We build rack recorders, gateways and storage units whose drives are changed while the rack runs. We need a hot-swap tray that carries one hard drive into a front bay and plugs it into the backplane.

1. Volume is 200,000 a year. The cost aim is USD 4.50 each, assembled, without the drive.
2. It takes 3.5-inch drives to SFF-8301: 147 mm long, 26.1 high, 101.6 wide (101.85 at most), 720 g. Some lack the middle side holes. Nothing may enter a drive by more than 3.8 mm.
3. These drives go in and out without tools. For transport, a drive can also be locked in with a tool.
4. It also takes 2.5-inch drives to SFF-8201, at the same backplane connector. Screws are allowed here.
5. The bay fixes the tray's body: 105.9 mm wide, 28 high at the front, 171.7 from front face to rear. At the left of the mouth stands a steel post of 1.2 mm sheet, its edge at the tray's side. With the tray home, the post's rear face is 9 mm behind the tray's front face. Beside the tray, 4 mm is free ahead of the post and behind it.
6. The connector takes up to 45 N over 4 mm. Seating may need 20 N by hand at most, and the connector must be parted before the tray is pulled.
7. Once home, nothing stands proud of the front face, and the tray stays in at 3 g toward the front. When released, it offers a grip standing at least 20 mm out.
8. The grip takes 20 N at its end.
9. A lamp in the bay's floor, 43 mm right of centre and 6.3 behind the front face, must show at the front.
10. Static from the front, and the drive's case, are earthed to the tray's body.
11. The empty tray weighs 225 g at most.
12. Large plastic pieces meet UL 94 V-0.
13. The maker is a stamping and moulding house. Its dies cannot coin inside a raised form, nor offset part of a wall that stays uncut.

The designer's answer:

**Where the millimetres go**

The bay leaves 105.9 − 101.6 = 4.3 mm of width for both walls and whatever holds the drive. In height, 28 − 26.1 leaves 1.9 mm. These two figures rule out most bodies before strength matters.

The load cases are:
- 45 N of plugging force, through the drive's fixings and whatever draws the tray in;
- 20 N at the end of the grip;
- 3 g on tray and drive: 0.92 kg × 29.4 = 27 N toward the front.

**Options, sized at the limits**

| Choice | Option | Result |
|---|---|---|
| Body | Moulded, 2 mm walls | 2 + 26.1 = 28.1 high: too tall, and no width for a clip |
| | **Steel sheet, 0.8** | 0.8 + 0.5 pad + 26.1 = 27.4 |
| Holding a large drive | Four screws | Needs a tool |
| | Spring legs cut from the body's sheet | 0.8 mm of travel on a leg 9 high strains it 1.5 × 0.8 × 0.8 / 9² = 1.2%: it stays bent |
| | **Two pins and a clip of 0.25 spring strip** | The same sum gives 0.37% |
| Seating | Straight push | 45 N by hand |
| | Lever 50 long | About 20 N, no margin |
| | **The whole front as a lever, 92 long** | About 13 N |
| Front | Milled from one aluminium block | Milling time at 200,000 a year does not fit USD 4.50 |
| | **Blanked plate on a die-cast carrier** | Two short cycles and a glue joint |

The 0.8 sheet is also the upper limit. The pan uses about 21,000 mm² of it, or 132 g. Sheet of 1.0 would add 33 g and take the tray to 234 g, and it would lift the drive above the front's top edge.

**Tipping a drive in without tools**

One pin stands in the floor under the drive's rear left bottom hole, and one in the right wall at its front side hole. They are 2.3 in diameter and enter the drive 2.2 and 2.6 mm. The drive goes in tilted, right side first, and is lowered on the left. If one pin took all the plugging force, its 1.45 shank would see 45 / 1.65 = 27 MPa in shear and, with the force 1 mm above the floor, 45 × 1 / 0.3 = 150 in bending; soft 304 yields at 205.

The clip lies outside the left wall. Its two legs reach through windows at the front and rear side holes, 101.6 apart; a leg at the middle hole would leave a drive that lacks it held down only at the front. Their knees stand 0.3 mm into the drive's room, so they press the drive toward the right wall and earth it. Barbs on the legs snap into the holes, pointing down, so that lifting the drive does not push them out. A finger draws the clip's curled lip outward to release it.

The clip needs width, so the left wall, all but its rear end, stands in by 1.5 mm. That leaves 102.8 between the walls, enough for a drive of 101.85. The dies cannot offset an uncut wall, so it is sheared at the step, while a low sill runs on unbroken to keep the pan stiff.

A 2.5-inch drive is screwed to three dimples as high as the foam pads. They are countersunk after forming, because the dies cannot coin inside them. Three M3 × 3.5 screws and one 6-32 × 5/32 lock screw come loose with the tray, all with small flat heads.

**A front that is latch, lever and grip**

The door hinges 39 mm left of centre and 7 mm behind its face. Two ears carry claws, which swing out behind the bay's post as the door closes, and heels, which push on the post's front as it opens. The claw's tip is 16.5 from the axis and the door's free end 92.

- Hand force, with a latch of 5 N at 83.5 from the axis and a door spring estimated at 46 N mm: (45 × 16.5 + 46 + 5 × 83.5) / 92 = 13 N, before friction on the post.
- The claws draw the tray in by about 6 mm. The heels push it out by about 5.
- A heel with 45 N on its tip sees 45 × 6.2 / 3.0 = 93 MPa at its root. PC-ABS would break there; zinc yields at some 220.

A bought push-push latch keeps the front flush: press to shut, press again to release. It lets go 1 mm past shut, and the door has 1.46 there. The spring then opens the door by 16 degrees, until the heels meet the post, and its end stands 25 mm out as the grip. Swinging it on to its stop at 35 degrees parts the connector.

At that stop, 20 N at the door's end gives 20 × 92 / 9.5 = 194 N where the web's edge bears on the block. Lugs inside the ears and walls outside them support the hinge pin close to the load.

**Static and light**

One leg of the door spring touches the door plate's bare back. The other lies on a small steel plate clamped against the pan. For the lamp, a clear pipe rises behind the door and turns the light forward at a 45-degree face, into a 1.8 mm window.

**Pieces and how they are made**

| Piece | Material | Process, and what it asks |
|---|---|---|
| Pan | Galvanised steel DX51D, 0.8 | Progressive die; inner radii of 0.8, slits at the ends of bends |
| Drive pins (2) | Stainless 304 | Cold headed, staked flush in countersinks |
| Side clip | Spring steel 301, 0.25 | Progressive die; inner radii of 1 |
| Pads (2) | Self-adhesive foam, 0.5 | Steel-rule die |
| Front block | PC-ABS V0 | Moulded; walls near 2, ribs 1.3, draft toward the door, slides for the hinge holes |
| Earth plate | Stainless 304, 0.4 | Blanked, tumbled |
| Door plate | Aluminium 5052-H32, 1 | Blanked, tumbled, anodised with the back masked |
| Door carrier | Zinc | Die-cast with a slide between claw and heel; ears drilled and reamed in line |
| Hinge pin | 23MnB4 | Headed, knurled, hardened, blackened |
| Door spring | Stainless 301 spring wire, 0.8 | Wound on a wire former |
| Light pipe, window | PC | Moulded; gates clear of the optical faces |

Bought: the latch, the loose drive screws, and four countersunk thread-forming screws (two 2.5 × 8, two 2 × 6).

**Order of assembly**

1. Stake both pins in the pan.
2. Pass the clip's feet through the windows, swing it upright and weld the feet. Stick the pads down.
3. Put the window in the carrier and bond the door plate on.
4. Stake the light pipe in the block and snap the latch in.
5. Lay the spring in its cradle, set the door on it and press the hinge pin in.
6. Lay the earth plate on the pan's left flange, set the block on and drive the four screws.

**Check against the brief**

| Need | Verdict |
|---|---|
| 1 Cost | Not costed. Served by the one-piece pan, the blanked and cast door and the bought latch |
| 2 Drive sizes, 3.8 mm entry | Met: the pins enter 2.7 at most, the lock screw about 3.3 |
| 3 No tools; transport lock | Met by calculation: both barbs snap into side holes that every drive has. A drive turned upside down puts at most 7.1 × 56.6 / 101.6 = 4 N on one barb, and 4 × 0.85 × 6 / (1.4 × 0.25²) = about 230 MPa at its root, where hard 301 strip yields near 1,000. For transport, the lock screw ties the rear side hole to the right wall. The clip's hold and pull are to be tested on a drive without the middle holes |
| 4 2.5-inch drive | To be tested: its connector sits about 0.4 further left, because the third dimple must clear the wall's bend. What the backplane connector allows is to be asked of the buyer |
| 5 Bay | Met: 105.9 × 28 × 171.7. Claws and heels reach at most 2.9 into the 4 mm beside it |
| 6 Seating and parting | Met by calculation: 13 N; about 6 mm in, 5 out. Friction to be tested |
| 7 Flush, 3 g, grip | Met: flush; (27 × 16.5 + 46) / 83.5 = 5.9 N on a latch rated at 30; grip 25 mm out |
| 8 20 N on the grip | Met by calculation in the hinge pin, at 107 × 5.4 / (4 × 0.73) = about 200 MPa of over 600, and in the carrier's web, at 20 × 15 / 3.8 = about 80 of 220; the block and the glue joint are to be tested |
| 9 Lamp | Path provided; brightness to be tested |
| 10 Earthing | Paths provided; resistance to be tested |
| 11 Mass | Met: 201 g |
| 12 V-0 | Met by the block's grade; it is the only large plastic piece |
| 13 Maker's dies | Met: sheared step, dimples countersunk afterwards |

Three weak spots stay open. The tallest drive ends only 0.1 mm below the door's top edge, so the tolerances of pan, pads and door must be added up before release. The clip is thin: a finger should free it with about 4 N, which bows the long lip by up to 4 × 101.6³ / (48 × 190,000 × 0.2) = 2.3 mm, but the corners of its bar begin to yield at an estimated 5 N, so a rough pull leaves the lip slightly out; those corners must be made broader. And the loose drive screws must be the short, small-headed ones supplied; longer ones go too deep, so the pan needs a mark beside their holes, which isn't in the model yet.

design.py (build123d, millimetres) builds the pieces and their assembly, and ends with product, the parts list, where each made piece names the folder of its shop programs. Its other words: bodies: what moves as one, the first standing still; joins: how the copies of a body hold; joints: a tree, each at 0 in the pose drawn; holds_by: the pair that keeps a setting, or hand, or load; flexible: thin and springy; stops: copies that meet at the end of a range; followers: pushed along until they touch; springs: their two ends; order: each copy with the way it comes from, and how far; show: about six seconds of the product at work; stands: false if it is held, hung or bolted down; mounted: what a wall, door or bench holds; set: formed after fitting; part_of: the larger machine; limbs: a latch, tab or flap that bends as part of its piece; carries: the load of its use; yearly: how many are made in a year; spec: the ratings, loads, sizes and flows of such a product; turn: leaves its place by turning; aside: pushed off its place meanwhile; tools: tool points with their payload.

FILE: design.py
"""Hot-swap tray for a 3.5-inch or 2.5-inch drive, with a push-to-open door.

Datum of the tray's large pieces: x = 0 in the middle, y = 0 on the door's face, z = 0 under the pan.
"""
from math import cos, pi, radians, sin, tan

from build123d import *


LENGTH, WIDTH, HEIGHT = 171.7, 105.9, 28
SIDE = WIDTH / 2
MID = 13.5  # middle height of door and block
LIFT = HEIGHT / 2 - MID  # the door reaches this far below the pan
DRAFT, PLAY = 1, 0.1
FIT = 2 * PLAY  # clearance across a moulded seat

# Sheet of the pan, and its foam pads; the left one is squeezed over the clip's feet
T, BEND_R = 0.8, 0.8
BEND_OUT = BEND_R + T
PAD_T, PAD_X, PAD_Y, PAD_HOLE = 0.5, (42, 49.3), (24.5, 163.4), 3

# 3.5-inch drive, SFF-8301, which the clip presses to the right wall
DRIVE_W, DRIVE_RIGHT, DRIVE_END = 101.6, 52.05, 170.3
DRIVE_BASE = T + PAD_T
HOLE_Z = DRIVE_BASE + 6.35
REAR_HOLE, FRONT_HOLE = (DRIVE_END - d for d in (28.5, 130.1))
BOTTOM_HOLE = (DRIVE_RIGHT - DRIVE_W + 3.18, DRIVE_END - 41.28)

# 2.5-inch drive, SFF-8201, on three dimples as high as the pads: place and width of each top
SMALL_HOLE = (47.6, DRIVE_END - 14)  # this one lies in a notch of the right pad
DIMPLES = {SMALL_HOLE: 4.9, **{(SMALL_HOLE[0] - 61.72, DRIVE_END - d): 5.6 for d in (14, 90.6)}}
PAD_NOTCH = DIMPLES[SMALL_HOLE] + 2 * PAD_T + FIT

# Pan
PAN_FRONT, WALL_H = 22, 15
WALL_Y = (PAN_FRONT + BEND_OUT, LENGTH - BEND_OUT)
FLOOR_END, FLOOR_EAR = 163.6, 47.5
HOOK_X, HOOK_Z, HOOK_R = 48, (9, WALL_H), 1
CORNER_R, SLIT = 0.5, 0.8
PLATE_X, PLATE_TOP = (-26.8, 36.2), 26.5
RIGHT_FLANGE_X, RIGHT_FLANGE_Z = 37.1, (3.5, 20.5)
EAR_NOTCH = (SIDE - BEND_OUT - SLIT, WALL_H + SLIT)  # above the wall that flange is flat, and clears a tilted drive
LEFT_FLANGE_X, LEFT_FLANGE_Z, LEFT_FLANGE_FOOT = -27.7, (1, 17.7), -48.5
INSET, STEP_Z, STEP_ANGLE = 1.5, 3.5, 45  # the left wall, all but its rear end, stands in for the clip; a tilted drive of 101.85 still passes
PANEL_Z = 5.8  # from here up that part is flat
JOGGLE_Y, JOGGLE_ANGLE = 146.8, 45
PANEL_END = JOGGLE_Y - 0.5  # the wall is sheared in the joggle's crease, so that its two parts bend apart
CATCHES = (FRONT_HOLE, REAR_HOLE)  # SFF-8301 lets a drive go without its middle hole
CLIP_Y = sum(CATCHES) / 2
WINDOW_W, WINDOW_TOP = 5.4, 12.2
STEP_Y = (FRONT_HOLE + WINDOW_W / 2, REAR_HOLE - WINDOW_W / 2)
SILL_Z, SILL_END, SILL_NOTCH_Z = 5.3, 150.2, 2.9  # the wall's foot runs on unbroken, slit from the inset part beyond the windows
STOP_W, STOP_Z = WINDOW_W - 2 * SLIT, 8.6  # a finger of the sill behind each leg ends the clip's travel, beyond what a tilted drive needs
WELL_X = (-50.3, -43.3)  # openings under the pad let the clip's feet bend down
LAND_X, LAND_H = (-38.8, -28.7), 0.2  # the feet are welded on raised lands, which keep the welds off the sliding face
NOTCH_HALF, NOTCH_RUN, NOTCH_Z = 44.8, 2.8, 12.2
SLOT_HALF, SLOT_Z = (40.8, 46.4), (6.4, 9.8)
SKID_Z = (SLOT_Z[0] + SLIT, SLOT_Z[1] - SLIT)
TAB_W, TAB_TOP, TAB_ROOT = 8.2, 11, 49.5
PEGS = [(27.2, 20.5), (-18, 6.5)]
PEG_D, PEG_HOLE = 1.6, 1.9
SHEARS = [(39.2, 5.7), (39.2, 18.2), (-29.8, 5.2), (-29.8, 15.6)]
SHEAR_D, SHEAR_H = 1.6, 0.4
PLATE_SCREWS = [(14.4, MID), (-12.6, MID)]
FLANGE_SCREWS = [(42.2, 12.3), (-35, 12.3)]
# Countersinks: mouth, hole, cone
PLATE_SINK, FLANGE_SINK, PIN_SINK = (4.8, 3.7, 90), (3.9, 2.8, 90), (2.3, 1.5, 90)
LOCK_SINK = (5.4, 4, 100)  # for the tray screw that comes with it: 6-32 x 5/32, 100-degree flat head of 5 to 5.4
SMALL_SINK = (4.5, 3.3, 90)  # in a dimple's recess, it sinks the drive screw that comes with it: M3 x 3.5, sharp-edged flat head of 5 to 5.5

# Middle lines of the pan's sheet
WALL_X, PANEL_X = SIDE - T / 2, -SIDE + INSET + T / 2
FRONT_Y, REAR_Y = PAN_FRONT + T / 2, LENGTH - T / 2
RIGHT_WALL = [(0, T / 2), (WALL_X, T / 2), (WALL_X, WALL_H)]
LEFT_WALL = [(-x, z) for x, z in RIGHT_WALL]
INSET_WALL = [*LEFT_WALL[:2], (-WALL_X, STEP_Z), (PANEL_X, STEP_Z + INSET / tan(radians(STEP_ANGLE))), (PANEL_X, WALL_H)]
JOGGLE = [(-WALL_X, SILL_END), (-WALL_X, JOGGLE_Y + INSET / tan(radians(JOGGLE_ANGLE))), (PANEL_X, JOGGLE_Y)]
FRONT_PLATE = [(FLOOR_END, T / 2), (FRONT_Y, T / 2), (FRONT_Y, PLATE_TOP)]
RIGHT_FLANGE = [(WALL_X, WALL_Y[0] + SLIT), (WALL_X, FRONT_Y), (RIGHT_FLANGE_X, FRONT_Y)]
LEFT_FLANGE = [(PANEL_X, WALL_Y[0] + SLIT), (PANEL_X, FRONT_Y), (LEFT_FLANGE_X, FRONT_Y)]
SKID = [(PANEL_X, SLOT_HALF[1] + T), (PANEL_X, SLOT_HALF[1] - BEND_OUT), (-SIDE, SLOT_HALF[1] - BEND_OUT)]  # y from the clip's middle
HOOK = [(WALL_X, FLOOR_END), (WALL_X, REAR_Y), (HOOK_X, REAR_Y)]

# The pin of floor and wall, which enters a drive's 6-32 holes with 0.2 of play a side
PIN_D, PIN_L, PIN_SHANK, PIN_TIP = 2.3, 2.7, 1.45, 0.5

# Side clip: its knees stand 0.3 into a drive's room and press on its side, its barbs snap into the side holes, and a finger on the lip draws them out
CLIP_T, CLIP_R, CLIP_PRELOAD = 0.25, 1, 3
BAR_X, FOOT_Z = PANEL_X - (T + CLIP_T) / 2, T + CLIP_T / 2
LEG_W, LEG_X, LEG_LEAN, KNEE_Z, JOG_ANGLE = 5, -50.15, 5, 10, 50
BAR_Z, BAR_RELIEF_Z = 5.6, 12.6
BAR_SLOT_Z = (SKID_Z[0] - 0.15, 10.1)  # the bar's slots hook under the skids when a drive is lifted
LIP_HALF, LIP_ROOT, LIP_Z, LIP_ANGLE, LIP_L = 39.8, 12, 12.6, 45, (3.7, 2.8)  # it curls over in the notch, so that the finger meets no edge
BARB_W, BARB_ANGLE = 1.4, 45
BARB_RELIEF = 0.3  # a slot round the barb keeps the hard strip from tearing
BARBS = {y: (1.2, 9, 0.35) for y in CATCHES}  # length, top of the slot, and how far the tip lies under the hole's axis
CLIP_ROOT, CLIP_SWING = -47.5, 18


def on_leg(z):
    """The middle of a leg at a height: it leans in up to its knee, and jogs out from there."""
    return LEG_X + (min(z, KNEE_Z) - FOOT_Z) * tan(radians(LEG_LEAN)) - max(z - KNEE_Z, 0) * tan(radians(JOG_ANGLE)), z


# Middle lines of the clip's strip, from its bar outward
KNEE = on_leg(KNEE_Z)
JOG_Z = KNEE_Z + (KNEE[0] - BAR_X) / tan(radians(JOG_ANGLE))
CLIP_LEG = [(BAR_X, WALL_H), (BAR_X, JOG_Z), KNEE, on_leg(FOOT_Z), (-PAD_X[0], FOOT_Z), *[(x, FOOT_Z + LAND_H) for x in LAND_X]]
NOSE = (BAR_X + LIP_L[0] * sin(radians(LIP_ANGLE)), LIP_Z + LIP_L[0] * cos(radians(LIP_ANGLE)))
CLIP_LIP = [(BAR_X, BAR_Z), (BAR_X, LIP_Z), NOSE, (NOSE[0] - LIP_L[1], NOSE[1])]

# Door: a post of the host's bay, of 1.2 sheet, stands just ahead of its claws, which lever the tray in; its heels lever it out
DOOR_T, WEB_T, WEB_X, WEB_H = 1, 1, (-48.5, SIDE - FIT), 27.6
WEB_NOTCH = ((48.5, 51.5), (25.5, HEIGHT))  # in the web's top edge, near its free end
GLUE_X, GLUE_H, GLUE_GAP = (-47, 39), 24.6, 0.1  # a bed for the glue; round it the web lies on the plate's bare back
DOOR_BACK = DOOR_T + WEB_T
PIVOT_X, PIVOT_Y = -39, 7
OPEN = 35
HINGE_D, HINGE_PLAY = 2, 0.05
HINGE_L, HINGE_POINT, KNURL_D, KNURL_L = 25.4, 0.9, 2.2, 1.8  # the pin's head, over the crests of its straight knurl, bites in the block's top wall
EAR_OFF, EAR_T, EAR_DRAFT, EAR_R = 9, 2.4, 2, 0.4  # from the door's middle
CLAW_TIP, CLAW_LAND, CLAW_ROOT, CLAW_BACK, EAR_END = (-55.5, 9.1), 1, (-49, 8.9), 14.5, -24
HEEL_TIP, HEEL_LAND, HEEL_ROOT, HEEL_FOOT = (-55.2, 3.1), 0.8, (CLAW_ROOT[0], 3.8), -53.5
FORK = [CLAW_TIP, CLAW_ROOT, HEEL_ROOT, HEEL_TIP, (HEEL_TIP[0], HEEL_TIP[1] - HEEL_LAND), (HEEL_FOOT, DOOR_T)]
DOOR_RIB_X, DOOR_RIB_Y = (26, 38), 8
LIGHT_X, LIGHT_D = 43, 2
LENS_RIM_D, LENS_RIM_T, LENS_BOSS_D, LENS_BOSS_Y = 3.2, 1, 5.4, 2.9  # the light window's rim and its seat
LENS_FLAT = 1.1  # from the axis: a flat on the rim keeps the gate's vestige off the seat

LATCH_X, LATCH_Z = 44.5, 20.3
LATCH_W, LATCH_H, LATCH_Y, LATCH_RIM, LATCH_BARB, LATCH_RAMP = 7.6, 5.4, (6.5, 21), 1, 0.5, 3
SLIDER_W, SLIDER_H, SLIDER_Y, LATCH_STROKE = 5.6, 3.6, (7, 16), 3.5
JAW_T, JAW_H, JAW_Y, JAW_SWING = 0.8, 2.4, (3.8, 4.9), 16
JAW_PIVOT, JAW_EYE, JAW_PIN = (2, 9), 1.6, 0.8
NECK_W, HEAD_W, HEAD_Y, STRIKER_H, STRIKER_LEAD, STRIKER_WINDOW = 1.4, 3, 5, 2.4, 0.6, 4.6

# Front block
BLOCK_Y, BLOCK_H, WALL, INNER_R, BEVEL_R = (3.6, PAN_FRONT), 26, 2.2, 1, 4
BACK_Y = PAN_FRONT - 2
BULKHEAD_Y, POCKET_X = (7.5, 9.5), 37  # the wall that the latch snaps into
RIB_T, RIB_Y, RIB_PITCH, RIBS = 1.3, 13, 13.5, 5
BOSS_Y = 13.5
BEARING_W = 5
LUG_X, LUG_OFF = (-50, -35.5), 6.2
CRADLE_W, CRADLE_Y = 8, 5.5  # a forked rib holds the spring's coil on the axis while the pin goes in
CLAW_SLOT = ((-49, -27.5), (21.5, 23.6))
SPRING_SLOT = ((-36, -28.5), (16, 18.2))
PRESS = (BLOCK_Y[0] - DOOR_BACK) / (WEB_X[1] - PIVOT_X) * 180 / pi  # the door's travel past shut

# Screws: thread, length, head, pilot hole, boss
PLATE_SCREW, FLANGE_SCREW = (2.5, 8, 4.7, 2, 5.6), (2, 6, 3.8, 1.6, 4.8)

# Earth plate, which seats the door spring and so earths the door
EARTH_T, EARTH_X, EARTH_Z, EARTH_PLAY = 0.4, (-43, LEFT_FLANGE_X), (3, 23), 0.3

# Light pipe, fed by a lamp in the bay's floor
PIPE_W, PIPE_NOSE, PIPE_FOOT, CHEEK_Z = 2.4, 4.7, 0.7, 10
STUD_Z, STUD_D, STUD_HEAD = 6.5, 1.6, (3, 0.7)

# Door spring, which pushes the door open; its leg reaches through the web to the plate's bare back
WIRE, COIL_R, COIL_PITCH, COILS = 0.8, 1.8, 0.85, 8
SPRING_TOP, FIXED_HEADING, DOOR_HEADING = 17.2, 60, -14
LEG_SLOT_X, LEG_SLOT_H = (-29.5, -22.5), 2
SPRING_FOOT, SPRING_BEND_R, PRELOAD = 3, 1.8, 70
WRAP = 360 * COILS + 180 - FIXED_HEADING + DOOR_HEADING


def across(y):
    """A plane drawn in x and z, that looks toward the door."""
    return Plane.XZ.offset(-y)


def about(middle, width):
    return middle - width / 2, middle + width / 2


def span(u, v, corner=0, mode=Mode.ADD):
    """A rectangle between two pairs of limits."""
    with Locations((sum(u) / 2, sum(v) / 2)):
        size = abs(u[1] - u[0]), abs(v[1] - v[0])
        return RectangleRounded(*size, corner, mode=mode) if corner else Rectangle(*size, mode=mode)


def bent(plane, line, thickness=T, radius=BEND_R):
    """The section of a bent sheet, from its middle line."""
    with BuildSketch(plane) as section:
        with BuildLine():
            FilletPolyline(*line, radius=radius + thickness / 2) if len(line) > 2 else Line(*line)
        trace(line_width=thickness)
    return section.sketch


def flange(line, z, corner):
    """A tab bent from a side wall, with round corners."""
    with BuildPart() as tab:
        extrude(bent(Plane.XY.offset(z[0]), line), z[1] - z[0], dir=(0, 0, 1))
        end = tab.faces().sort_by_distance((*line[-1], sum(z) / 2))[0]
        fillet(end.edges().filter_by(Plane.XY), corner)
    return tab.part


def sink(plane, places, size):
    """Countersunk holes through the pan's sheet."""
    mouth, hole, cone = size
    with Locations(plane), Locations(*places):
        CounterSinkHole(hole / 2, mouth / 2, depth=T, counter_sink_angle=cone)


def make_pan():
    panel = Plane.YZ.offset(-SIDE + INSET)
    underside = Plane((0, 0, 0), x_dir=(0, 1, 0), z_dir=(0, 0, -1))
    inside = Plane((0, PAN_FRONT + T, 0), x_dir=(0, 0, 1), z_dir=(0, 1, 0))
    with BuildPart() as pan:
        # Floor and side walls
        for line in RIGHT_WALL, LEFT_WALL:
            extrude(bent(across(WALL_Y[0]), line), WALL_Y[1] - WALL_Y[0], dir=(0, 1, 0))
        with BuildSketch():
            span((-FLOOR_EAR, FLOOR_EAR), (FLOOR_END, LENGTH + HOOK_R), HOOK_R)
            for y in CATCHES:
                span(WELL_X, about(y, WINDOW_W), CORNER_R)
        extrude(amount=T, mode=Mode.SUBTRACT)

        # The left wall ahead of its rear end: a sill with the clip's stops, and the joggle behind it
        with BuildSketch(Plane.YZ.offset(-SIDE)):
            span((0, SILL_END), (SILL_Z, HEIGHT))
            span(CATCHES, (SILL_NOTCH_Z, HEIGHT))
            for y in CATCHES:
                span(about(y, STOP_W), (0, STOP_Z), CORNER_R, Mode.SUBTRACT)
        extrude(amount=T, mode=Mode.SUBTRACT)
        extrude(bent(Plane.XY.offset(SILL_Z + SLIT), JOGGLE), WALL_H - SILL_Z - SLIT, dir=(0, 0, 1))

        # Its inset panel: windows for the clip's legs, slots and finger notch
        extrude(bent(across(STEP_Y[0]), INSET_WALL), STEP_Y[1] - STEP_Y[0], dir=(0, 1, 0))
        with BuildSketch(panel):
            span((WALL_Y[0], PANEL_END), (PANEL_Z, WALL_H))
        extrude(amount=T)
        with BuildSketch(panel):
            for y in CATCHES:
                span(about(y, WINDOW_W), (STEP_Z, WINDOW_TOP), CORNER_R)
            for s in 1, -1:
                span([CLIP_Y + s * y for y in SLOT_HALF], SLOT_Z, CORNER_R)
            with Locations((CLIP_Y, WALL_H)):
                Polygon((-NOTCH_HALF, 0), (NOTCH_RUN - NOTCH_HALF, NOTCH_Z - WALL_H), (NOTCH_HALF - NOTCH_RUN, NOTCH_Z - WALL_H), (NOTCH_HALF, 0), align=None)
        extrude(amount=T, mode=Mode.SUBTRACT)
        for s in 1, -1:  # skids, which pass through the clip and keep the bay's wall off it
            add(flange([(x, CLIP_Y + s * y) for x, y in SKID], SKID_Z, CORNER_R))

        # Right wall: the tab that carries the pin is slit free on three sides
        with BuildSketch(Plane.YZ.offset(TAB_ROOT)):
            span(about(FRONT_HOLE, TAB_W + 2 * SLIT), (-2 * SLIT - CORNER_R, TAB_TOP + SLIT), CORNER_R + SLIT)
            span(about(FRONT_HOLE, TAB_W), (-HEIGHT, TAB_TOP), CORNER_R, Mode.SUBTRACT)
        extrude(amount=SIDE - TAB_ROOT, mode=Mode.SUBTRACT)

        # Rear hooks, front flanges and front plate
        for s in 1, -1:
            add(flange([(s * x, y) for x, y in HOOK], HOOK_Z, HOOK_R))
        add(flange(RIGHT_FLANGE, (RIGHT_FLANGE_Z[0], WALL_H), CORNER_R))
        add(flange(LEFT_FLANGE, (PANEL_Z, LEFT_FLANGE_Z[1]), CORNER_R))
        with BuildSketch(across(PAN_FRONT)):
            span((LEFT_FLANGE_FOOT, LEFT_FLANGE_X), LEFT_FLANGE_Z, CORNER_R)
            span((RIGHT_FLANGE_X, EAR_NOTCH[0]), RIGHT_FLANGE_Z, CORNER_R)
            span((RIGHT_FLANGE_X, SIDE), (EAR_NOTCH[1], RIGHT_FLANGE_Z[1]), CORNER_R)
        extrude(amount=-T)
        with BuildSketch(across(WALL_Y[0])):
            span((-SIDE, SIDE), (WALL_H, HEIGHT))
        extrude(amount=-SLIT, mode=Mode.SUBTRACT)
        extrude(bent(Plane.YZ.offset(PLATE_X[0]), FRONT_PLATE), PLATE_X[1] - PLATE_X[0], dir=(1, 0, 0))
        fillet(pan.edges().group_by(Axis.Z)[-1].filter_by(Axis.Y), CORNER_R)

        # Lands for the clip's feet, and dimples for a 2.5-inch drive
        for z, mode in (T, Mode.ADD), (0, Mode.SUBTRACT):
            with BuildSketch(Plane.XY.offset(z + LAND_H)):
                for y in CATCHES:
                    span(LAND_X, about(y, LEG_W), CORNER_R)
            extrude(amount=-LAND_H, taper=-45, mode=mode)
            for place, top in DIMPLES.items():
                with Locations((*place, z + PAD_T / 2)):
                    Cone(top / 2 + PAD_T, top / 2, PAD_T, mode=mode)

        # Half-sheared pegs, and holes
        for y, mode in (PAN_FRONT, Mode.ADD), (PAN_FRONT + T, Mode.SUBTRACT):
            with BuildSketch(across(y)), Locations(*SHEARS):
                Circle(SHEAR_D / 2)
            extrude(amount=SHEAR_H, mode=mode)
        with Locations(across(PAN_FRONT)), Locations(*PEGS):
            Hole(PEG_HOLE / 2, T)
        sink(inside, [p[::-1] for p in PLATE_SCREWS], PLATE_SINK)
        sink(inside, [p[::-1] for p in FLANGE_SCREWS], FLANGE_SINK)
        sink(underside, [BOTTOM_HOLE[::-1]], PIN_SINK)
        sink(underside.offset(-PAD_T), [p[::-1] for p in DIMPLES], SMALL_SINK)
        sink(Plane.YZ.offset(SIDE), [(FRONT_HOLE, HOLE_Z)], PIN_SINK)
        sink(Plane.YZ.offset(SIDE), [(REAR_HOLE, HOLE_Z)], LOCK_SINK)
    return pan.part


def pin_profile(tail=None):
    """Half the section of a pin: with a straight tail as it is headed, or else spread into its countersink."""
    r, shank, flare = PIN_D / 2, PIN_SHANK / 2, PIN_SINK[0] / 2
    foot = [(0, -tail), (shank, -tail)] if tail else [(0, -T), (flare, -T), (shank, flare - shank - T)]
    return [*foot, (shank, 0), (r, 0), (r, PIN_L - PIN_TIP), (r - PIN_TIP, PIN_L), (0, PIN_L)]


def make_pin(tail=None):
    with BuildPart() as pin:
        with BuildSketch(Plane.XZ):
            Polygon(*pin_profile(tail), align=None)
        revolve(axis=Axis.Z)
    return pin.part


def barb_line(y):
    """The middle line of a barb's tongue, from the top of its slot to its tip."""
    length, top, drop = BARBS[y]
    x, z = on_leg(HOLE_Z - drop + length * cos(radians(BARB_ANGLE)))
    return [on_leg(top), (x, z), (x + length * sin(radians(BARB_ANGLE)), HOLE_Z - drop)]


def strip(line, y, width):
    """A length of the clip's strip, with round corners at the far end of its middle line."""
    with BuildPart() as length:
        extrude(bent(across(y - width / 2), line, CLIP_T, CLIP_R), width, dir=(0, 1, 0))
        end = length.faces().sort_by_distance((line[-1][0], y, line[-1][1]))[0]
        fillet(end.edges().sort_by(SortBy.LENGTH)[:2], CORNER_R)
    return length.part

def make_side_clip():
    with BuildPart() as clip:
        # Bar, relieved for the legs and the lip, and slotted for the skids
        with BuildSketch(Plane.YZ.offset(BAR_X)):
            span((FRONT_HOLE - LEG_W / 2, REAR_HOLE + LEG_W / 2), (BAR_Z, WALL_H), CORNER_R)
            span(about(CLIP_Y, 2 * (LIP_HALF + SLIT)), (LIP_ROOT, HEIGHT), mode=Mode.SUBTRACT)
            for y, s in zip(CATCHES, (-1, 1)):
                span(about(y, LEG_W + 2 * SLIT), (0, BAR_RELIEF_Z), mode=Mode.SUBTRACT)
                span([CLIP_Y + s * v for v in SLOT_HALF], BAR_SLOT_Z, CORNER_R, Mode.SUBTRACT)
        extrude(amount=CLIP_T / 2, both=True)
        add(strip(CLIP_LIP, CLIP_Y, 2 * LIP_HALF))
        # Legs, each with a foot and a barb
        for y, (length, *_) in BARBS.items():
            add(strip([(BAR_X, BAR_RELIEF_Z), *CLIP_LEG[1:]], y, LEG_W))
            barb = barb_line(y)
            slot = [*barb[:-2], on_leg(barb[-2][1] - length - BARB_RELIEF)]
            extrude(bent(across(y), slot, 2 * CLIP_T, CLIP_R - CLIP_T / 2), BARB_W / 2 + BARB_RELIEF, both=True, mode=Mode.SUBTRACT)
            add(strip(barb, y, BARB_W))
    return clip.part


def make_left_pad():
    with BuildPart() as pad:
        with BuildSketch():
            span([-x for x in PAD_X], PAD_Y, CORNER_R)
            with Locations(BOTTOM_HOLE):
                Circle(PAD_HOLE / 2, mode=Mode.SUBTRACT)
        extrude(amount=PAD_T)
    return pad.part


def make_right_pad():
    with BuildPart() as pad:
        with BuildSketch():
            span(PAD_X, PAD_Y, CORNER_R)
            with Locations((SMALL_HOLE[0] + PAD_NOTCH / 2, SMALL_HOLE[1])):  # notch for the third dimple
                SlotCenterToCenter(PAD_NOTCH, PAD_NOTCH, mode=Mode.SUBTRACT)
        extrude(amount=PAD_T)
    return pad.part


def make_earth_plate():
    with BuildPart() as plate:
        with BuildSketch():
            span(EARTH_X, EARTH_Z, CORNER_R)
            with Locations(FLANGE_SCREWS[1]):
                Circle(FLANGE_SINK[1] / 2, mode=Mode.SUBTRACT)
            with Locations(*SHEARS[2:]):
                Circle(PEG_HOLE / 2, mode=Mode.SUBTRACT)
        extrude(amount=EARTH_T)
    return plate.part


def block_plan():
    """The block from above, with the bevel that the open door lies against."""
    a = radians(OPEN)
    knee = PIVOT_X - (PIVOT_Y - DOOR_BACK - (PIVOT_Y - BLOCK_Y[0]) * cos(a)) / sin(a)
    with BuildSketch() as plan:
        Polygon((knee, BLOCK_Y[0]), (SIDE, BLOCK_Y[0]), (SIDE, PAN_FRONT), (-SIDE, PAN_FRONT), (-SIDE, BLOCK_Y[0] + (knee + SIDE) * tan(a)), align=None)
        fillet(plan.vertices().filter_by(lambda v: v.X < 0 and v.Y < BACK_Y), BEVEL_R)
    return plan.sketch


def block_hollow():
    """The room behind the door, open at the left for the claws and heels."""
    with BuildPart() as hollow:
        with BuildSketch(across(BLOCK_Y[0])):
            span((-WIDTH, SIDE - WALL), about(MID, BLOCK_H - 2 * WALL), INNER_R)
        extrude(amount=BLOCK_Y[0] - BACK_Y, taper=DRAFT)
        with BuildSketch(across(BULKHEAD_Y[0])):
            span((POCKET_X - WALL, WIDTH), about(MID, BLOCK_H))
        extrude(amount=BULKHEAD_Y[0] - BACK_Y, taper=-DRAFT, mode=Mode.SUBTRACT)
    return hollow.part


def make_front_block():
    front, rear = BLOCK_Y
    with BuildPart() as block:
        with BuildSketch(across(front)):
            span((-SIDE, SIDE), about(MID, BLOCK_H))
        extrude(amount=front - rear, taper=DRAFT)
        add(block_hollow(), mode=Mode.SUBTRACT)

        # Pocket behind the bulkhead
        with BuildSketch(across(rear)):
            span((POCKET_X, SIDE - WALL), about(MID, BLOCK_H - 2 * WALL), INNER_R)
        extrude(amount=rear - BULKHEAD_Y[1], taper=DRAFT / 2, mode=Mode.SUBTRACT)

        # Rails that the door's ears run on, and lugs inside the ears that share the loads of pin and stop
        with BuildSketch(across(front)):
            span(about(PIVOT_X, BEARING_W), about(MID, BLOCK_H - WALL))
            span(about(PIVOT_X, WIDTH), about(MID, 2 * EAR_OFF + EAR_T), mode=Mode.SUBTRACT)
            for s in 1, -1:
                span(LUG_X, about(MID + s * LUG_OFF, WALL))
        extrude(amount=front - BACK_Y, taper=-DRAFT / 2)

        # Cradle of the spring's coil
        with BuildSketch(across(BACK_Y)):
            span(about(PIVOT_X, CRADLE_W), about(MID, RIB_T))
        extrude(amount=BACK_Y - CRADLE_Y, taper=DRAFT / 2)
        with BuildSketch(Plane.XY.offset(MID)):
            SlotCenterPoint((PIVOT_X, 0), (PIVOT_X, PIVOT_Y), 2 * (COIL_R + PLAY) + WIRE)
        extrude(amount=RIB_T, both=True, mode=Mode.SUBTRACT)

        # Ribs, the pad that is slotted for the light pipe, and bosses
        with BuildSketch(across(BACK_Y)), Locations((sum(x for x, _ in PLATE_SCREWS) / 2, MID)), GridLocations(RIB_PITCH, 0, RIBS, 1):
            Rectangle(RIB_T, BLOCK_H - WALL)
        extrude(amount=BACK_Y - RIB_Y, taper=DRAFT / 2)
        with BuildSketch(across(BULKHEAD_Y[0])):
            span(about(LIGHT_X, PIPE_W + FIT + 2 * RIB_T), (MID - (BLOCK_H - WALL) / 2, CHEEK_Z))
        extrude(amount=PIPE_W)
        for places, screw in (PLATE_SCREWS, PLATE_SCREW), (FLANGE_SCREWS[1:], FLANGE_SCREW):
            with BuildSketch(across(BOSS_Y)), Locations(*places):
                Circle(screw[4] / 2)
            extrude(amount=BOSS_Y - BACK_Y, taper=-DRAFT)
        with BuildSketch(across(rear)), Locations(FLANGE_SCREWS[0]):
            Circle(FLANGE_SCREW[4] / 2)
        extrude(amount=rear - BULKHEAD_Y[1], taper=-DRAFT)
        with BuildSketch(across(BULKHEAD_Y[0])), Locations(FLANGE_SCREWS[0]):  # its root is cored out
            Circle(FLANGE_SCREW[4] / 4)
        extrude(amount=BULKHEAD_Y[0] - BOSS_Y, taper=DRAFT, mode=Mode.SUBTRACT)

        # The rear: seat of the earth plate, slots, pegs and pilot holes
        with BuildSketch(across(rear)):
            span(*[(low - EARTH_PLAY, high + EARTH_PLAY) for low, high in (EARTH_X, EARTH_Z)])
        extrude(amount=EARTH_T, mode=Mode.SUBTRACT)
        with BuildSketch(across(rear)):
            span(*CLAW_SLOT)
            span(*SPRING_SLOT)
        extrude(amount=rear - BACK_Y, mode=Mode.SUBTRACT)
        with BuildSketch(across(rear)), Locations(*PEGS):
            Circle(PEG_D / 2)
        extrude(amount=-T)
        for places, (d, _, head, pilot, _) in (PLATE_SCREWS, PLATE_SCREW), (FLANGE_SCREWS, FLANGE_SCREW):
            with BuildSketch(across(rear)), Locations(*places):
                Circle((pilot + PLAY) / 2)
            extrude(amount=rear - BOSS_Y, taper=DRAFT / 2, mode=Mode.SUBTRACT)
            with Locations(*[Location((x, rear + T, z), (-90, 0, 0)) for x, z in places]):
                CounterSinkHole(pilot / 2, head / 2 + FIT, depth=d, counter_sink_angle=90)

        # Cut-outs for the latch and for the light pipe's foot
        with BuildSketch(across(BULKHEAD_Y[1])):
            span(about(LATCH_X, LATCH_W + FIT), about(LATCH_Z, LATCH_H + FIT))
            with Locations((LIGHT_X, STUD_Z)):
                Circle((STUD_D + FIT) / 2)
        extrude(amount=BULKHEAD_Y[1] - BULKHEAD_Y[0], mode=Mode.SUBTRACT)
        with BuildSketch(across(BULKHEAD_Y[0])):
            span(about(LIGHT_X, PIPE_W + FIT), (0, MID))
        extrude(amount=BULKHEAD_Y[0], mode=Mode.SUBTRACT)

        # The door's stop and hinge
        with BuildSketch():
            span((-WIDTH, PIVOT_X), (0, BACK_Y))
            add(block_plan(), mode=Mode.SUBTRACT)
        extrude(amount=HEIGHT, mode=Mode.SUBTRACT)
        with Locations((PIVOT_X, PIVOT_Y, HEIGHT)):
            Hole(HINGE_D / 2)
    return block.part


def make_door_plate():
    with BuildPart() as plate:
        with BuildSketch():
            RectangleRounded(WIDTH, HEIGHT, CORNER_R)
            with Locations((LIGHT_X, 0)):
                Circle(LIGHT_D / 2, mode=Mode.SUBTRACT)
        extrude(amount=DOOR_T)
    return plate.part


def glue_bed():
    """The glue's bed in the web, which keeps clear of the spring's slot."""
    with BuildSketch(across(DOOR_T)) as bed:
        span(GLUE_X, about(MID, GLUE_H), CORNER_R)
        span((LEG_SLOT_X[0] - WALL, LEG_SLOT_X[1] + WALL), about(spring_points()[-1].Z, LEG_SLOT_H + 2 * WALL), CORNER_R, Mode.SUBTRACT)
    return bed.sketch


def make_door_carrier(drilled=True):
    tip_x, tip_y = CLAW_TIP
    with BuildPart() as carrier:
        # Two ears, each with a claw and a heel, that run on as ribs; they thin toward the rear
        with BuildSketch():
            Polygon((DOOR_RIB_X[1], DOOR_T), (DOOR_RIB_X[1], DOOR_BACK), (DOOR_RIB_X[0], DOOR_RIB_Y), (EAR_END, DOOR_RIB_Y),
                    (PIVOT_X, CLAW_BACK), (CLAW_ROOT[0], CLAW_BACK), (tip_x, tip_y + CLAW_LAND), *FORK, align=None)
        extrude(amount=HEIGHT)
        with BuildSketch(Plane.YZ), Locations(((DOOR_T + CLAW_BACK) / 2, MID)), GridLocations(0, 2 * EAR_OFF, 1, 2):
            Trapezoid(EAR_T, CLAW_BACK - DOOR_T, 90 - EAR_DRAFT, rotation=-90)
        extrude(amount=WIDTH, both=True, mode=Mode.INTERSECT)

        # Web, with a slot for the spring's leg and a window under each side of the striker's head
        leg_z = spring_points()[-1].Z
        with BuildSketch(across(DOOR_T)):
            span(WEB_X, about(MID, WEB_H), CORNER_R)
            span(*WEB_NOTCH, mode=Mode.SUBTRACT)
            span(LEG_SLOT_X, about(leg_z, LEG_SLOT_H), CORNER_R, Mode.SUBTRACT)
            span(about(LATCH_X, STRIKER_WINDOW), about(LATCH_Z, STRIKER_H), mode=Mode.SUBTRACT)
        extrude(amount=-WEB_T)
        roots = carrier.edges().filter_by(Axis.X).filter_by_position(Axis.Y, *about(DOOR_BACK, PLAY))
        fillet(roots.filter_by(lambda e: abs(e.length + WEB_X[0] - DOOR_RIB_X[1]) < PLAY), EAR_R)
        extrude(glue_bed(), -GLUE_GAP, mode=Mode.SUBTRACT)

        # Striker, with a lead-in all round its nose
        with BuildSketch(Plane.XY.offset(LATCH_Z)):
            span(about(LATCH_X, NECK_W), (DOOR_T, HEAD_Y))
            with Locations((LATCH_X, HEAD_Y)):
                nose = SLIDER_Y[0] - HEAD_Y
                Polygon((-HEAD_W / 2, 0), (HEAD_W / 2, 0), (HEAD_W / 2, nose / 3), (NECK_W / 2, nose), (-NECK_W / 2, nose), (-HEAD_W / 2, nose / 3), align=None)
        extrude(amount=STRIKER_H / 2, both=True)
        chamfer(carrier.faces().sort_by_distance((LATCH_X, SLIDER_Y[0], LATCH_Z))[0].edges().filter_by(Axis.X), STRIKER_LEAD)

        # Seat of the light window
        with BuildSketch(across(DOOR_BACK)), Locations((LIGHT_X, MID)):
            Circle(LENS_BOSS_D / 2)
        extrude(amount=DOOR_BACK - LENS_BOSS_Y)
        with Locations(across(DOOR_T)), Locations((LIGHT_X, MID)):
            CounterBoreHole(LIGHT_D / 2, (LENS_RIM_D + FIT) / 2, LENS_RIM_T + PLAY)
        if drilled:
            with Locations((PIVOT_X, PIVOT_Y, HEIGHT)):
                Hole(HINGE_D / 2)
    return carrier.part


def make_light_window():
    with BuildPart() as window:
        with BuildSketch():
            Circle(LENS_RIM_D / 2)
            span((LENS_FLAT, LENS_RIM_D), about(0, LENS_RIM_D), mode=Mode.SUBTRACT)
        extrude(amount=-LENS_RIM_T)
        with BuildSketch():
            Circle((LIGHT_D - FIT) / 2)
        extrude(amount=DOOR_T)
    return window.part


def make_light_pipe(staked=True):
    """Drawn on its side: x runs to the rear and y up. The face at 45 degrees turns the light toward the door."""
    back, foot, (low, high) = BULKHEAD_Y[0], PIPE_FOOT, about(MID, PIPE_W)
    with BuildPart() as pipe:
        with BuildSketch():
            Polygon((back - PIPE_W, foot), (back, foot), (back, low), (back - PIPE_W, high), (PIPE_NOSE, high), (PIPE_NOSE, low), (back - PIPE_W, low), align=None)
        extrude(amount=PIPE_W / 2, both=True)
        head_d, head_h = STUD_HEAD  # the stud is melted over behind the bulkhead
        with BuildSketch(Plane.YZ.offset(back)), Locations((STUD_Z, 0)):
            Circle(STUD_D / 2)
        extrude(amount=BULKHEAD_Y[1] - back + (0 if staked else head_h * (head_d / STUD_D) ** 2))
        if staked:
            with BuildSketch(Plane.YZ.offset(BULKHEAD_Y[1])), Locations((STUD_Z, 0)):
                Circle(head_d / 2)
            extrude(amount=head_h)
    return pipe.part


def polar(length, angle):
    return Vector(length * cos(radians(angle)), length * sin(radians(angle)), 0)


def spring_points():
    """About the hinge's axis: the fixed leg's tip and knee, the coil's ends, and the door leg's tip."""
    top = polar(COIL_R, FIXED_HEADING + 90) + Vector(0, 0, SPRING_TOP)
    bottom = polar(COIL_R, DOOR_HEADING - 90) + Vector(0, 0, SPRING_TOP - COIL_PITCH * WRAP / 360)
    knee = top + polar((PAN_FRONT - EARTH_T - WIRE / 2 - PIVOT_Y - top.Y) / sin(radians(FIXED_HEADING)), FIXED_HEADING)
    tip = bottom + polar((DOOR_T + WIRE / 2 - PIVOT_Y - bottom.Y) / sin(radians(DOOR_HEADING)), DOOR_HEADING)
    return knee + Vector(SPRING_FOOT, 0, 0), knee, top, bottom, tip


def make_door_spring():
    foot, knee, top, bottom, tip = spring_points()
    with BuildPart() as spring:
        with BuildSketch(Plane.XY.offset(bottom.Z - WIRE / 2)):  # the close-wound coil is drawn as a ring
            Circle(COIL_R + WIRE / 2)
            Circle(COIL_R - WIRE / 2, mode=Mode.SUBTRACT)
        extrude(amount=top.Z - bottom.Z + WIRE)
        for points in (top, knee, foot), (bottom, tip):
            with BuildLine() as leg:
                FilletPolyline(*points, radius=SPRING_BEND_R) if len(points) > 2 else Line(*points)
            with BuildSketch(Plane(points[0], z_dir=points[1] - points[0])):
                Circle(WIRE / 2 - 0.01)
            sweep(path=leg.line)
    return spring.part


def make_latch_housing():
    with BuildPart() as housing:
        with BuildSketch():
            span(about(0, LATCH_W), LATCH_Y)
            span(about(0, LATCH_W + 2 * LATCH_RIM), (LATCH_Y[0], BULKHEAD_Y[0]))
            with Locations((0, BULKHEAD_Y[1] + PLAY)):  # barbs
                Polygon((-LATCH_W / 2 - LATCH_BARB, 0), (LATCH_W / 2 + LATCH_BARB, 0), (LATCH_W / 2, LATCH_RAMP), (-LATCH_W / 2, LATCH_RAMP), align=None)
        extrude(amount=LATCH_H / 2, both=True)
        with BuildSketch():
            span(about(0, SLIDER_W + 2 * PLAY), (LATCH_Y[0], LATCH_Y[1] - LATCH_RIM))
        extrude(amount=SLIDER_H / 2 + PLAY, both=True, mode=Mode.SUBTRACT)
    return housing.part


def make_latch_slider():
    x, y = JAW_PIVOT
    with BuildPart() as slider:
        with BuildSketch():
            span(about(0, SLIDER_W), SLIDER_Y)
        extrude(amount=SLIDER_H / 2, both=True)
        with BuildSketch():
            span((x - JAW_EYE / 2 - PLAY, SLIDER_W), (0, y + JAW_EYE / 2 + PLAY))
            with Locations(JAW_PIVOT):
                Circle((JAW_PIN - PLAY) / 2, mode=Mode.SUBTRACT)
            mirror(about=Plane.YZ)
        extrude(amount=(JAW_H + PLAY) / 2, both=True, mode=Mode.SUBTRACT)
    return slider.part


def make_latch_jaw():
    with BuildPart() as jaw:
        with BuildSketch():
            span((SLIDER_W / 2 - JAW_T, SLIDER_W / 2), (JAW_Y[0], JAW_PIVOT[1]))
            span((NECK_W / 2 + PLAY, SLIDER_W / 2), JAW_Y)
            with Locations(JAW_PIVOT):
                Circle(JAW_EYE / 2)
                Circle(JAW_PIN / 2, mode=Mode.SUBTRACT)
        extrude(amount=JAW_H / 2, both=True)
    return jaw.part


def make_screw(d, length, head, *_):
    """Countersunk thread-forming screw with a cross recess; the origin is the middle of its top."""
    with BuildPart() as screw:
        with BuildSketch(Plane.XZ):
            Polygon((0, 0), (0, -length), (d / 2, -length), (d / 2, (d - head) / 2), (head / 2, 0), align=None)
        revolve(axis=Axis.Z)
        with BuildSketch():
            Rectangle(d, d / 4)
            Rectangle(d / 4, d)
        extrude(amount=-d / 3, mode=Mode.SUBTRACT)
    return screw.part


def hinge_pin_profile():
    """Half the section of the hinge pin, from its pointed end to its knurled head."""
    shank, head, neck = (HINGE_D - HINGE_PLAY) / 2, KNURL_D / 2, HINGE_L - KNURL_L
    return [(0, 0), (shank - HINGE_POINT / 3, 0), (shank, HINGE_POINT), (shank, neck - FIT), (head, neck), (head, HINGE_L), (0, HINGE_L)]


def make_hinge_pin():
    with BuildPart() as pin:
        with BuildSketch(Plane.XZ):
            Polygon(*hinge_pin_profile(), align=None)
        revolve(axis=Axis.Z)
    return pin.part


def at(x=0, y=0, z=0):
    """A point of the tray, as it stands on the floor."""
    return [x, y, z + LIFT]


if __name__ == "__main__":
    pin, plate_screw, flange_screw = make_pin(), make_screw(*PLATE_SCREW), make_screw(*FLANGE_SCREW)
    assembly = Compound(children=[
        Location(at()) * make_pan(),  # Pan-1
        Location(at(*BOTTOM_HOLE, T)) * pin,  # Floor pin-1
        Location(at(SIDE - T, FRONT_HOLE, HOLE_Z), (0, -90, 0)) * pin,  # Wall pin-1
        Location(at()) * make_side_clip(),  # Side clip-1
        Location(at(z=T)) * make_left_pad(),  # Left pad-1
        Location(at(z=T)) * make_right_pad(),  # Right pad-1
        Location(at()) * make_front_block(),  # Front block-1
        Location(at(y=PAN_FRONT), (90, 0, 0)) * make_earth_plate(),  # Earth plate-1
        *[Location(at(x, PAN_FRONT + T, z), (-90, 0, 0)) * plate_screw for x, z in PLATE_SCREWS],  # Plate screw
        *[Location(at(x, PAN_FRONT + T, z), (-90, 0, 0)) * flange_screw for x, z in FLANGE_SCREWS],  # Flange screw
        Location(at(LIGHT_X), (90, 90, 0)) * make_light_pipe(),  # Light pipe-1
        Location(at(LATCH_X, 0, LATCH_Z)) * make_latch_housing(),  # Latch housing-1
        Location(at(LATCH_X, 0, LATCH_Z)) * make_latch_slider(),  # Latch slider-1
        *[Location(at(LATCH_X, 0, LATCH_Z), (0, turn, 0)) * make_latch_jaw() for turn in (0, 180)],  # Latch jaw
        Location(at(PIVOT_X, PIVOT_Y, MID - HINGE_L / 2)) * make_hinge_pin(),  # Hinge pin-1
        Location(at(PIVOT_X, PIVOT_Y)) * make_door_spring(),  # Door spring-1
        Location(at()) * make_door_carrier(),  # Door carrier-1
        Location(at(0, DOOR_T, MID), (90, 0, 0)) * make_door_plate(),  # Door plate-1
        Location(at(LIGHT_X, DOOR_T, MID), (90, 0, 0)) * make_light_window(),  # Light window-1
    ])

LATCH = (f"miniature push-push latch {LATCH_W} x {LATCH_H} x {LATCH_Y[1] - LATCH_Y[0]}, snap-in, {LATCH_STROKE} mm travel, "
         "lets go 1 mm further in, 5 N, holds 30 N")
SPRING_ENDS = [at(PIVOT_X + p.X, PIVOT_Y + p.Y, p.Z) for p in spring_points()[::4]]


def bought_screw(d, length, head, *_):
    return {"bought": f"countersunk thread-forming screw {d} x {length}, cross recess", "material": "steel", "finish": "nickel",
            "threads": [{"male": True, "d": d, "pitch": -0.45 * d, "from": [0, 0, (d - head) / 2], "to": [0, 0, -length]}]}


product = {
    "name": "3.5-inch hard drive tray",
    "yearly": 200000,
    "part_of": "rack storage unit",
    "stands": False,
    "mounted": ["Pan-1"],  # it slides in the host's bay, where the door's claws keep it

    "pieces": {
        "Pan": {"folder": "pan", "material": "galvanised steel DX51D", "finish": "zinc steel"},
        "Floor pin": {"folder": "pin", "material": "stainless steel 304", "finish": "stainless steel", "set": True},
        "Wall pin": {"folder": "pin", "material": "stainless steel 304", "finish": "stainless steel", "set": True},
        "Side clip": {"folder": "side_clip", "material": "stainless spring steel 301", "finish": "stainless steel"},
        "Left pad": {"folder": "left_pad", "material": "foam", "finish": "#e2e4e2 foam"},
        "Right pad": {"folder": "right_pad", "material": "foam", "finish": "#e2e4e2 foam"},
        "Front block": {"folder": "front_block", "material": "PC-ABS V0", "finish": "white plastic"},
        "Earth plate": {"folder": "earth_plate", "material": "stainless steel 304", "finish": "stainless steel"},
        "Light pipe": {"folder": "light_pipe", "material": "PC", "finish": "clear", "set": True},
        "Door spring": {"folder": "door_spring", "material": "stainless spring steel 301", "finish": "stainless steel", "flexible": True},
        "Hinge pin": {"folder": "hinge_pin", "material": "bolt steel 23MnB4", "finish": "blackened steel"},
        "Door carrier": {"folder": "door_carrier", "material": "zinc", "finish": "zinc"},
        "Door plate": {"folder": "door_plate", "material": "aluminium 5052-H32", "finish": "aluminium"},
        "Light window": {"folder": "light_window", "material": "PC", "finish": "clear"},
        "Plate screw": bought_screw(*PLATE_SCREW),
        "Flange screw": bought_screw(*FLANGE_SCREW),
        "Latch housing": {"bought": LATCH, "material": "acetal (POM)", "finish": "dark grey plastic", "grams": 0.6},
        "Latch slider": {"bought": LATCH, "material": "acetal (POM)", "finish": "white plastic", "grams": 0.3},
        "Latch jaw": {"bought": LATCH, "material": "acetal (POM)", "finish": "white plastic", "grams": 0.02},
    },
    "bodies": {"tray": ["Pan-1"], "door": ["Door carrier-1", "Door plate-1", "Light window-1"], "slider": ["Latch slider-1"],
               "jaw 1": ["Latch jaw-1"], "jaw 2": ["Latch jaw-2"]},
    "joins": [
        ["Floor pin-1", "Pan-1", "stake"],
        ["Wall pin-1", "Pan-1", "stake"],
        ["Side clip-1", "Pan-1", "weld"],  # two spot welds on each foot's land, clear of where it bends
        ["Left pad-1", "Pan-1", "glue"],  # both pads are self-adhesive, and this one sticks to the clip's feet too
        ["Right pad-1", "Pan-1", "glue"],
        ["Door plate-1", "Door carrier-1", "glue"],  # structural acrylic in the web's bed, set in a jig
        ["Latch housing-1", "Front block-1", "snap"],
        ["Light pipe-1", "Front block-1", "stake"],
        ["Hinge pin-1", "Front block-1", "press"],
    ],
    "joints": [
        {"name": "door", "type": "hinge", "on": "tray", "moves": "door", "at": at(PIVOT_X, PIVOT_Y, MID), "axis": [0, 0, -1],
         "range": [-PRESS, OPEN], "holds_by": ["Latch jaw-1", "Door carrier-1"]},  # both jaws hold it at 0, against its spring
        {"name": "latch", "type": "slide", "on": "tray", "moves": "slider", "at": at(LATCH_X, SLIDER_Y[0], LATCH_Z), "axis": [0, -1, 0],
         "range": [DOOR_BACK - BLOCK_Y[0], LATCH_STROKE], "holds_by": ["Latch slider-1", "Latch housing-1"]},  # by the track inside
        *[{"name": f"jaw {n}", "type": "hinge", "on": "slider", "moves": f"jaw {n}", "at": at(LATCH_X + s * JAW_PIVOT[0], JAW_PIVOT[1], LATCH_Z),
           "axis": [0, 0, s], "range": [0, JAW_SWING]} for n, s in ((1, 1), (2, -1))],
    ],
    "limbs": [
        {"name": "clip", "of": "Side clip-1", "box": [[-SIDE, WALL_Y[0], 0], [CLIP_ROOT, SILL_END, HEIGHT]],
         "at": [CLIP_ROOT, CLIP_Y, FOOT_Z], "axis": [0, -1, 0], "range": [0, CLIP_SWING]},  # feet and legs bend all along their length
    ],
    "followers": [
        {"joint": "latch", "between": ["Latch slider-1", "Door carrier-1"], "toward": 1},
        *[{"joint": f"jaw {n}", "between": [f"Latch jaw-{n}", "Latch housing-1"], "toward": 1} for n in (1, 2)],
    ],
    "stops": [*[{"joint": "door", "at": angle, "between": ["Door carrier-1", "Front block-1"]} for angle in (-PRESS, OPEN)],
              {"joint": "clip", "at": CLIP_SWING, "between": ["clip", "Pan-1"]}],
    "springs": [{"copy": "Door spring-1", "from": ["tray", SPRING_ENDS[0]], "to": ["door", SPRING_ENDS[1]]}],
    "order": [
        {"put": ["Pan-1"]},
        {"put": ["Floor pin-1"], "from": [0, 0, 1], "travel": 20},
        {"put": ["Wall pin-1"], "from": [-1, 0, 0], "travel": 20},
        {"put": ["Side clip-1"], "turn": {"at": at(-52, CLIP_Y, 4), "axis": [0, -1, 0], "angle": 28}, "path": [[-3.5, 0, 8.5], [-25, 0, -14]]},  # feet first, over the stops
        {"put": ["Left pad-1", "Right pad-1"], "from": [0, 0, 1], "travel": 30},
        {"group": "door", "steps": [
            {"put": ["Door carrier-1"]},
            {"put": ["Light window-1"], "from": [0, -1, 0], "travel": 10},
            {"put": ["Door plate-1"], "from": [0, -1, 0], "travel": 10}]},
        {"group": "front", "steps": [
            {"put": ["Front block-1"]},
            {"put": ["Light pipe-1"], "from": [0, -1, 0], "travel": 10},
            {"put": ["Latch housing-1", "Latch slider-1", "Latch jaw-1", "Latch jaw-2"], "from": [0, -1, 0], "travel": 25},
            {"put": ["Door spring-1"], "from": [0, -1, 0], "travel": 25},  # into its cradle; the door then winds it against the edge of its slot
            # The latch stands open, with its slider out, until the door is first pressed shut
            {"put": ["@door"], "from": [0, -1, 0], "travel": 20, "aside": {"Latch jaw-1": [0.8, 0, 0], "Latch jaw-2": [-0.8, 0, 0]}},
            {"put": ["Hinge pin-1"], "from": [0, 0, 1], "travel": 30}]},
        {"put": ["Earth plate-1"], "from": [0, -1, 0], "travel": 10},  # on the left flange's pegs, with the pan on end
        {"put": ["@front"], "from": [0, -1, 0], "travel": 20},  # the earth plate takes the spring's leg over
        {"put": ["Plate screw-1", "Plate screw-2", "Flange screw-1", "Flange screw-2"], "from": [0, 1, 0], "travel": 12},
    ],
    "show": [
        {"move": {"door": -PRESS}, "seconds": 0.6},
        {"move": {"door": OPEN}, "seconds": 1.4},
        {"move": {"clip": CLIP_SWING}, "seconds": 0.8},
        {"move": {"clip": 0}, "seconds": 0.6},
        {"move": {"door": -PRESS}, "seconds": 1.8},
        {"move": {"door": 0}, "seconds": 0.5},
    ],
    "carries": [{"on": ["Left pad-1", "Right pad-1"], "newtons": 7.1}],
    "spec": {
        "size": [LENGTH, WIDTH, HEIGHT],
        "grams": 201,
        "mates": [["Pan-1", "drive 3.5 bay"]],
        "swap": {"pull": [0, -1, 0], "grip": "Door plate-1", "release": "door", "tools": False},  # a push on the door frees its latch
        "loads": [{"joint": "door", "newtons": 20},
                  {"on": "Door carrier-1", "newtons": 45, "way": [0, 1, 0], "at": at(-SIDE, CLAW_TIP[1], MID + EAR_OFF)},  # the connector's force on a claw
                  {"on": "Door carrier-1", "newtons": 45, "way": [0, -1, 0], "at": at(*HEEL_TIP, MID + EAR_OFF)}],  # and on a heel
    },
}
